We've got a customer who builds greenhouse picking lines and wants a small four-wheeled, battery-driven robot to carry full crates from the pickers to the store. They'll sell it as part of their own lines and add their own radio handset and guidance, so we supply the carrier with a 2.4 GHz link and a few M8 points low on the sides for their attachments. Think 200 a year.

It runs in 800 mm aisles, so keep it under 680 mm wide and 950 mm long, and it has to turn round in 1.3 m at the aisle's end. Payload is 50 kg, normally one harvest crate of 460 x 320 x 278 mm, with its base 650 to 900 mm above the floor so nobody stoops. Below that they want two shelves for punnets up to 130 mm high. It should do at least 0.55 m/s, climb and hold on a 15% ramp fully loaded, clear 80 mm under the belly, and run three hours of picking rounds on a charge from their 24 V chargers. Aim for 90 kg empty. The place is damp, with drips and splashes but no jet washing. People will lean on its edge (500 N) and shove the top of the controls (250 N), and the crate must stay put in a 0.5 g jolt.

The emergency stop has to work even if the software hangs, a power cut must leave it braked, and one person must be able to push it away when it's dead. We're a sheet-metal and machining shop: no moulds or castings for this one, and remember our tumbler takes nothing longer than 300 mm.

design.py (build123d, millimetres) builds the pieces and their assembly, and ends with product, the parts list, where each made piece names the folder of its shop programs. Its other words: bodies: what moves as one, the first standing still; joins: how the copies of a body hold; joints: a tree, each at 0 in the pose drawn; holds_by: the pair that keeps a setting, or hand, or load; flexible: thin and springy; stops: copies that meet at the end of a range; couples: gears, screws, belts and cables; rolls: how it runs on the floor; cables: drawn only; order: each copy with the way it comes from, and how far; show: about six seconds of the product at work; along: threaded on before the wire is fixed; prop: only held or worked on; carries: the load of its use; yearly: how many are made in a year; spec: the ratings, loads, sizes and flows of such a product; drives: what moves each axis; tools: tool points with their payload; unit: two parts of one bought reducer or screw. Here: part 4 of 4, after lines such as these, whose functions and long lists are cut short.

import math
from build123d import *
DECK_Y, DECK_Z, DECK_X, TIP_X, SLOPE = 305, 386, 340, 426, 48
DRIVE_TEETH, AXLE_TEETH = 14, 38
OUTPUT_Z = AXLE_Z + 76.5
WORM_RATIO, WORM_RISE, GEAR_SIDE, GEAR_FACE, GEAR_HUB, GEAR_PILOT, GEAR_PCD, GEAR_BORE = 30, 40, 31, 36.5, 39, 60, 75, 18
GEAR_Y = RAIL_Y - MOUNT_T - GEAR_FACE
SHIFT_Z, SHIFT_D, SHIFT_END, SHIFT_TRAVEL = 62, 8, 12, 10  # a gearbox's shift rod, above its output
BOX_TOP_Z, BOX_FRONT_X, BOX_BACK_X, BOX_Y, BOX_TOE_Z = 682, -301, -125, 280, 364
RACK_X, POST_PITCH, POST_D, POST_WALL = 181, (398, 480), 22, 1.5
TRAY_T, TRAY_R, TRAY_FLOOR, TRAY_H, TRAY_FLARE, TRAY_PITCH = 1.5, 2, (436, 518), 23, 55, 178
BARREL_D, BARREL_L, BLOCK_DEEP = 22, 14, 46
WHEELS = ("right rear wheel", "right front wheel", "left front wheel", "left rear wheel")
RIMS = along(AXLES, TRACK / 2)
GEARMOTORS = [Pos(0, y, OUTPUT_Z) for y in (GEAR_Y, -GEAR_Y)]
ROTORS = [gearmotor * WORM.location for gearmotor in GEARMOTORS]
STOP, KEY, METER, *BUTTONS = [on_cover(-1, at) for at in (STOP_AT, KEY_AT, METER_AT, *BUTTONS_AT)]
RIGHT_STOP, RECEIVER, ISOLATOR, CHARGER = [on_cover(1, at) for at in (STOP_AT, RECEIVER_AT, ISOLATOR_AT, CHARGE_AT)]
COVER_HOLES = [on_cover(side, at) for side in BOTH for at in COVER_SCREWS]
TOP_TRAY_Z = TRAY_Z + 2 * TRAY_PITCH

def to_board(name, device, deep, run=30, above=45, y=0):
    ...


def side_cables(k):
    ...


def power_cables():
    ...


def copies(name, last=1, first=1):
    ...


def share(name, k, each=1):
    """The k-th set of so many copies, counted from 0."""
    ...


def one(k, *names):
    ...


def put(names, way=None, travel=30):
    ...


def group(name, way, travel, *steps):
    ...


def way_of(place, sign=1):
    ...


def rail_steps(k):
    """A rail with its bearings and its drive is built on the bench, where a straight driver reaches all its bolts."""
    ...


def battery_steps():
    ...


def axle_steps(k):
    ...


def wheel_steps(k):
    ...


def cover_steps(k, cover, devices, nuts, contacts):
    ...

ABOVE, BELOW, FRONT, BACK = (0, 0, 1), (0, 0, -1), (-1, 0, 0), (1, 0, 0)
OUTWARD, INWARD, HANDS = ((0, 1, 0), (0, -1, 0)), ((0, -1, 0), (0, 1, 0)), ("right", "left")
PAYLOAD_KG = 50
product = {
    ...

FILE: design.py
    # The screws go in with medium threadlocker, which also seals those that pass through a wall; terminals and jack screws go without
    # "press" on a self-clinching nut: it is squeezed in until the sheet flows into its groove, and its screw pulls it against the sheet
    # "press" on a shaft seal or tube plug: its rubber skin or its ribs are 0.3 over the size drawn
    # "crimp" on a rivet nut: it is drawn at its full length, before its neck folds
    # "glue" on foam, mat and name plate is their own adhesive backing, and on a seal race retaining compound
    "joins": [[copy, host, how] for names, host, how in (
        (["End wall-1", "Door frame-1", "Socket bracket-1"] + copies("Tray bearer", 2) + copies("Tray guide", 2), "Hull tub-1", "weld"),
        (copies("Wall nut", 16) + copies("Side nut", 6), "Hull tub-1", "press"),
        (copies("Flange nut", 8) + copies("Frame nut", 4), "Hull tub-1", "crimp"),
        (copies("Deck gasket", 2), "Hull tub-1", "glue"),
        (copies("Rod grommet", 2), "Hull tub-1", "snap"),
        *[(share("Rail nut", k, 8) + share("Mount nut", k, 4) + share("Tab nut", k, 4) + share("Foot nut", k, 4) + one(k, "Nose nut"), f"Bearing rail-{k + 1}", "press") for k in range(2)],
        *[(share("Hatch nut", k, 6), wall, "crimp") for k, wall in enumerate(("End wall-1", "Door frame-1"))],
        (["End gasket-1"], "End wall-1", "glue"),
        (["Door gasket-1"], "Door frame-1", "glue"),
        (copies("Name plate"), "End panel-1", "glue"),
        *[(one(k, "Shaft seal"), f"Seal holder-{k + 1}", "press") for k in range(4)],
        *[(one(k, name), f"Axle-{k + 1}", how) for name, how in (("Seal race", "glue"), ("Circlip", "snap")) for k in range(4)],
        *[(share("Jack nut", k, 2), f"Motor plate-{k + 1}", "press") for k in range(2)],
        *[(share("Plug nut", k, 2), host, "press") for k, host in enumerate(("Battery tray-1", "Socket bracket-1"))],
        (copies("Battery liner", 5) + ["Battery pad-1"], "Battery tray-1", "glue"),
        (["Battery strap-1"], "Battery tray-1", "tie"),
        (copies("Clip nut", 2), "Battery bar-1", "crimp"),
        (["Deck stiffener-1"], "Deck-1", "weld"),
        (copies("Deck nut", 6), "Deck-1", "crimp"),
        (copies("Grommet", 2) + ["Power grommet-1"], "Deck-1", "snap"),
        (copies("Slope gasket", 2) + ["Lid gasket-1", "Foot gasket-1"], "Deck-1", "glue"),
        (copies("Plate nut", 16) + copies("Standoff", 4), "Electronics plate-1", "press"),
        (["Left box side-1", "Right box side-1", "Box front-1"], "Box hood-1", "weld"),
        (["Left box side-1", "Right box side-1"], "Box front-1", "weld"),
        *[(share("Cover nut", k, 8), f"{hand} box side-1", "press") for k, hand in enumerate(("Left", "Right"))],
        *[(one(k, "Box gasket"), f"{hand} box side-1", "glue") for k, hand in enumerate(("Left", "Right"))],
        *[(copies("Frame cross tube", 2) + one(k, "Frame wedge") + share("Frame sleeve", k, 2) + ["Drive lid-1"], f"Frame rail-{k + 1}", "weld") for k in range(2)],
        (copies("Frame wedge", 2), "Frame cross tube-2", "weld"),
        (["Drive lid-1"], "Frame cross tube-1", "weld"),
        *[(share("Tube plug", k, 2), f"Frame cross tube-{k + 1}", "press") for k in range(2)],
        *[(share("Post plug", k, 2) + ["Middle tray-1"], f"Post-{k + 1}", "weld") for k in range(4)],
        (["Tray mat-1"], "Tray-2", "glue"),
        (["Crate-1"], "Tray mat-1", "rests")) for copy in names],
    "joints": [
        *[{"name": name, "type": "hinge", "on": "frame", "moves": name, "at": list(place.position), "axis": [0, -1, 0]} for name, place in zip(WHEELS, RIMS)],
        *[{"name": f"{hand} output", "type": "hinge", "on": "frame", "moves": f"{hand} output", "at": list(place.position), "axis": [0, -1, 0]} for hand, place in zip(HANDS, GEARMOTORS)],
        *[{"name": f"{hand} rotor", "type": "hinge", "on": "frame", "moves": f"{hand} rotor", "at": list(place.position), "axis": [1, 0, 0]} for hand, place in zip(HANDS, ROTORS)],
        # Pulled out, the knob parts both outputs from their rotors and brakes: the robot rolls without power, but nothing holds it on a slope until the hand brake is in
        {"name": "freewheel", "type": "slide", "on": "frame", "moves": "freewheel", "at": [0, GEAR_Y, OUTPUT_Z + SHIFT_Z], "axis": [0, 1, 0], "range": [0, SHIFT_TRAVEL],
         "holds_by": ["Clutch shifter-1", "Gearbox housing-1"]}],
    "stops": [{"joint": "freewheel", "at": end, "between": ["Clutch shifter-1", "Gearbox housing-1"]} for end in (0, SHIFT_TRAVEL)],
    # Both chains of a side are set by the two jack screws on top of its motor plate, and four bolts then clamp the plate; this setting is no joint here
    "couples": [
        *[{"follows": wheel, "drive": f"{HANDS[k // 2]} output", "between": one(k, "Axle sprocket", "Drive sprocket"), "belt": f"Chain-{k + 1}", "ratio": DRIVE_TEETH / AXLE_TEETH} for k, wheel in enumerate(WHEELS)],
        *[{"follows": f"{hand} rotor", "drive": f"{hand} output", "ratio": WORM_RATIO, "between": one(k, "Motor rotor", "Worm wheel"), "unit": True} for k, hand in enumerate(HANDS)]],
    # At the gearbox's output: 1.1 N m rated and 2.2 peak, times 30, at 69 %; from rest, at 45 %, the peak is 30 N m. With the chains it is 81:1, and 0.64 m/s.
    # A turn on the spot with the payload takes 22 N m there at a friction of 0.7, and 25 at 0.8.
    # The brakes give 490 N at the tyres: they stop the loaded robot at 0.14 to 0.2 g, where its wheels would lift at 0.38 g, and hold twice what a slope of 15 % asks.
    "drives": [{"joint": f"{hand} output", "by": one(k, "Motor case", "Motor rotor"), "rated": 23, "peak": 45, "speed": 600, "brake": True} for k, hand in enumerate(HANDS)],
    "rolls": {"along": list(FRONT), "wheels": [[wheel, f"Tyre-{k + 1}"] for k, wheel in enumerate(WHEELS)], "driven_by": "left rear wheel"},
    "tools": [{"on": "Tray-2", "at": [RACK_X, 0, TOP_TRAY_Z + TRAY_T], "payload_kg": PAYLOAD_KG}],
    "carries": [{"on": ["Tray-2"], "newtons": PAYLOAD_KG * 9.81}],

    # Supply rails
    #   24 V main, 80 A: two 12 V 35 Ah batteries in series -> fuse on the plus pole -> the tray's connector -> isolator -> contactor -> both drivers; back by the minus bar; all 10 mm2.
    #     Neither pole is joined to the hull. Air enters low, by the door's two vents, and leaves with the batteries' gas by the two at the top of the hull.
    #     Sealing grommets shut the control box off from the hull; its own two vents only cool it.
    #   24 V control, 2 A: from behind the isolator -> 5 A blade fuse -> a 10 A plug -> the board's own 3 A fuse -> key switch. It feeds the meter and the 5 V converter.
    #   24 V safety, 1.5 A: from the key switch through the first contacts of both stop buttons, which the board joins in series. It feeds the contactor's coil, both brakes and the precharge.
    #   Precharge, 0.5 A: from the safety rail through a switch and 47 ohm on the board and a 2 A blade fuse to the drivers' side of the contactor, whose voltage the board reads.
    #     The contactor closes only above 90 %. If that side stays live with the contactor off, it has welded, and the robot doesn't start.
    #   5 V, 1 A: the converter on the board. It feeds the microcontroller, both encoders and the receiver.
    #   5 V enable loop: from the microcontroller through both stop buttons' second contacts, also in series, and both motors' thermostats to both drivers, and back to an input.
    #     Either contact of either stop button takes the torque away by itself, and the board compares the two.
    # Loads
    #   Each motor, 19 A rated and 38 A peak: its own 30 A driver (60 A peak), by two 4 mm2 leads through a grommet and a clip.
    #   Each driver, set to 38 A and a ramp of 0.1 g: speed, direction and enable from the board, and its current back, by a 5-core lead. The board allows over 19 A for 10 s in a minute.
    #   Each brake, 0.29 A: a low-side switch on the board, by a 4-core lead that it shares with the thermostat. The contactor's coil, 0.25 A: another, by a 2-core lead.
    #   Each encoder: two counter inputs of the board, by a 4-core lead.
    #   Each contact of both stop buttons, key switch, both buttons, meter and receiver: one keyed socket each on the board. No fan.
    #     Key switch, stop contact, meter and contactor carry 24 V, and each has a plug series of its own; plugs that are alike have the same pin-out.
    #   Charge socket, 8 A: plus to the 10 A blade fuse, minus to the minus bar, and its third pole to the board's inhibit input.
    "cables": [*power_cables(), *side_cables(0), *side_cables(1),
               to_board("Stop", STOP, BLOCK_DEEP, above=55, y=-10), to_board("Stop enable", STOP, BLOCK_DEEP, y=10),
               to_board("Right stop", RIGHT_STOP, BLOCK_DEEP, y=-10), to_board("Right stop enable", RIGHT_STOP, BLOCK_DEEP, y=10),
               to_board("Key", KEY, BLOCK_DEEP), to_board("Meter", METER, 34), to_board("Start button", BUTTONS[0], 34),
               to_board("Mode button", BUTTONS[1], 34), to_board("Receiver", RECEIVER, 24)],
    # The hull, the deck, the box and the rack's frame are coated once they are welded and have their nuts, before anything else goes on.
    "order": [
        put(["Hull tub-1"]), *[put(share("Wall nut", k, 8) + share("Side nut", k, 3), INWARD[k], 10) for k in range(2)],
        put(["End wall-1"], BACK, 60), put(["Door frame-1"], FRONT), put(copies("Tray bearer", 2) + copies("Tray guide", 2) + ["Socket bracket-1"], ABOVE, 300),
        put(copies("Flange nut", 8) + copies("Frame nut", 4), ABOVE, 20),
        *[step for k in range(2) for step in (put(share("Side bolt", k, 3) + one(k, "Vent", "Rod grommet"), OUTWARD[k]), put(one(k, "Vent nut"), INWARD[k], 20))],
        put(copies("Plug nut", 4, 3), BACK, 10), put(["Battery socket-1"], FRONT), put(copies("Plug screw", 4, 3), FRONT),
        *rail_steps(0), *rail_steps(1),
        *[step for k in range(4) for step in axle_steps(k)],
        put(["Release rod-1"], OUTWARD[0], 400), put(copies("Release pin", 2), ABOVE, 70), put(["Release knob-1"], OUTWARD[0]),
        put(copies("Chain guard", 4), ABOVE, 100), put(copies("Guard screw", 2), ABOVE, 15),
        put(copies("Battery bar", 3), ABOVE, 100), put(copies("Bar screw", 6), ABOVE, 45), put(copies("Clip nut", 2), ABOVE), put(copies("Cable clip", 2), ABOVE), put(copies("Clip screw", 2), ABOVE, 20),
        *[put(copies(name, each), BACK) for name, each in (("Hatch nut", 6), ("End gasket", 1), ("End panel", 1), ("End panel screw", 6), ("Name plate", 1))],
        put(copies("Hatch nut", 12, 7), FRONT), put(copies("Deck gasket", 2), ABOVE),
        *group("deck", ABOVE, 130, put(["Deck-1"]), put(["Deck stiffener-1"], BELOW, 120), put(copies("Deck nut", 6), ABOVE, 20),
               put(copies("Slope gasket", 2), BELOW, 120), put(copies("Grommet", 2) + ["Power grommet-1", "Lid gasket-1"], ABOVE, 10)),
        put(copies("Deck screw", 6), ABOVE, 25),
        *group("electrics", ABOVE, 30, put(["Electronics plate-1"]), put(copies("Plate nut", 16) + copies("Standoff", 4), BACK, 15),
               put(copies("Motor driver", 2) + ["Contactor-1", "Fuse holder-1", "Bus fuse-1", "Minus bar-1", "Controller board-1"], FRONT), put(copies("Unit screw", 16) + copies("Board screw", 4), FRONT, 15)),
        put(copies("Plate screw", 2), ABOVE), put(["Foot gasket-1"], ABOVE, 300),
        *group("box", ABOVE, 300, put(["Box hood-1"]), put(["Box front-1"], FRONT),
               *[step for k, hand in enumerate(("Left", "Right")) for step in group(f"{hand.lower()} box side", INWARD[k], 30, put([f"{hand} box side-1"]),
                                                                                    put(share("Cover nut", k, 8), way_of(COVER_HOLES[-k], -1), 10))]),
        put(copies("Box screw", 6), ABOVE, 21),
        *cover_steps(0, "Control panel", [one(0, "Stop body", "Stop head"), one(0, "Key switch body", "Key switch lock"), one(0, "Meter case", "Meter display"),
                                          *[one(k, "Button body", "Button cap") for k in range(2)]], copies("Panel nut", 5), one(0, "Stop contacts", "Key switch contacts")),
        *cover_steps(1, "Service cover", [one(1, "Stop body", "Stop head"), ["Receiver-1"], one(0, "Isolator body", "Isolator knob"), ["Charge socket-1"], copies("Vent", 4, 3)],
                     copies("Panel nut", 9, 6) + copies("Vent nut", 4, 3), ["Stop contacts-2", "Isolator contacts-1"]),
        *battery_steps(),
        *group("rack", ABOVE, 60,
               put(["Frame cross tube-1"]), put(copies("Frame rail", 2), ABOVE), put(["Frame cross tube-2"], ABOVE), put(copies("Frame wedge", 2), BELOW),
               put(copies("Frame sleeve", 4), ABOVE, 35), put(["Drive lid-1"], BELOW),
               *[put(copies("Post washer", 4)[k::2], INWARD[k], 40) for k in range(2)], put(["Tray-1"], ABOVE),
               *group("posts", ABOVE, 40, put(["Middle tray-1"]), put(copies("Post", 4), ABOVE, 200), put(copies("Post plug", 8)[::2], BELOW, 20), put(copies("Post plug", 8)[1::2], ABOVE, 20)),
               put(copies("Post screw", 4), BELOW, 50), *[put(copies("Tube plug", 4)[k::2], OUTWARD[k], 20) for k in range(2)], put(["Tray-2"], ABOVE), put(copies("Tray screw", 4) + ["Tray mat-1"], ABOVE, 20)),
        put(copies("Frame bolt", 4), ABOVE, 90),
        *[step for k in range(4) for step in wheel_steps(k)],
        put(["Crate-1"], ABOVE, 40)],
    "show": [{"move": {"left output": 720, "right output": 720}, "seconds": 2.5}, {"seconds": 0.6, "move": {}},
             {"move": {"left output": 0, "right output": 0}, "seconds": 2.5}],
    "spec": {"grams": 90000,
             "size": [2 * TIP_X, 2 * DECK_Y, TOP_TRAY_Z + TRAY_T + TRAY_H], "volts": 24, "run_hours": 3,
             "watts": 140,  # the mean over a round of picking; both motors at their rating take 900
             "loads": [*[{"joint": f"{hand} output", "newton_metres": 45} for hand in HANDS],
                       {"on": "Deck-1", "newtons": 500, "way": list(BELOW), "at": [0, 10 - DECK_Y, DECK_Z]},  # someone leans on the fender
                       {"on": "Box hood-1", "newtons": 250, "way": [1, 0, 0], "at": [BOX_FRONT_X, 0, BOX_TOP_Z - 10]},  # a shove
                       {"on": "Tray-2", "newtons": 250, "way": list(FRONT), "at": [RACK_X, 0, TOP_TRAY_Z]}]},  # the payload in a jolt of 0.5 g
}
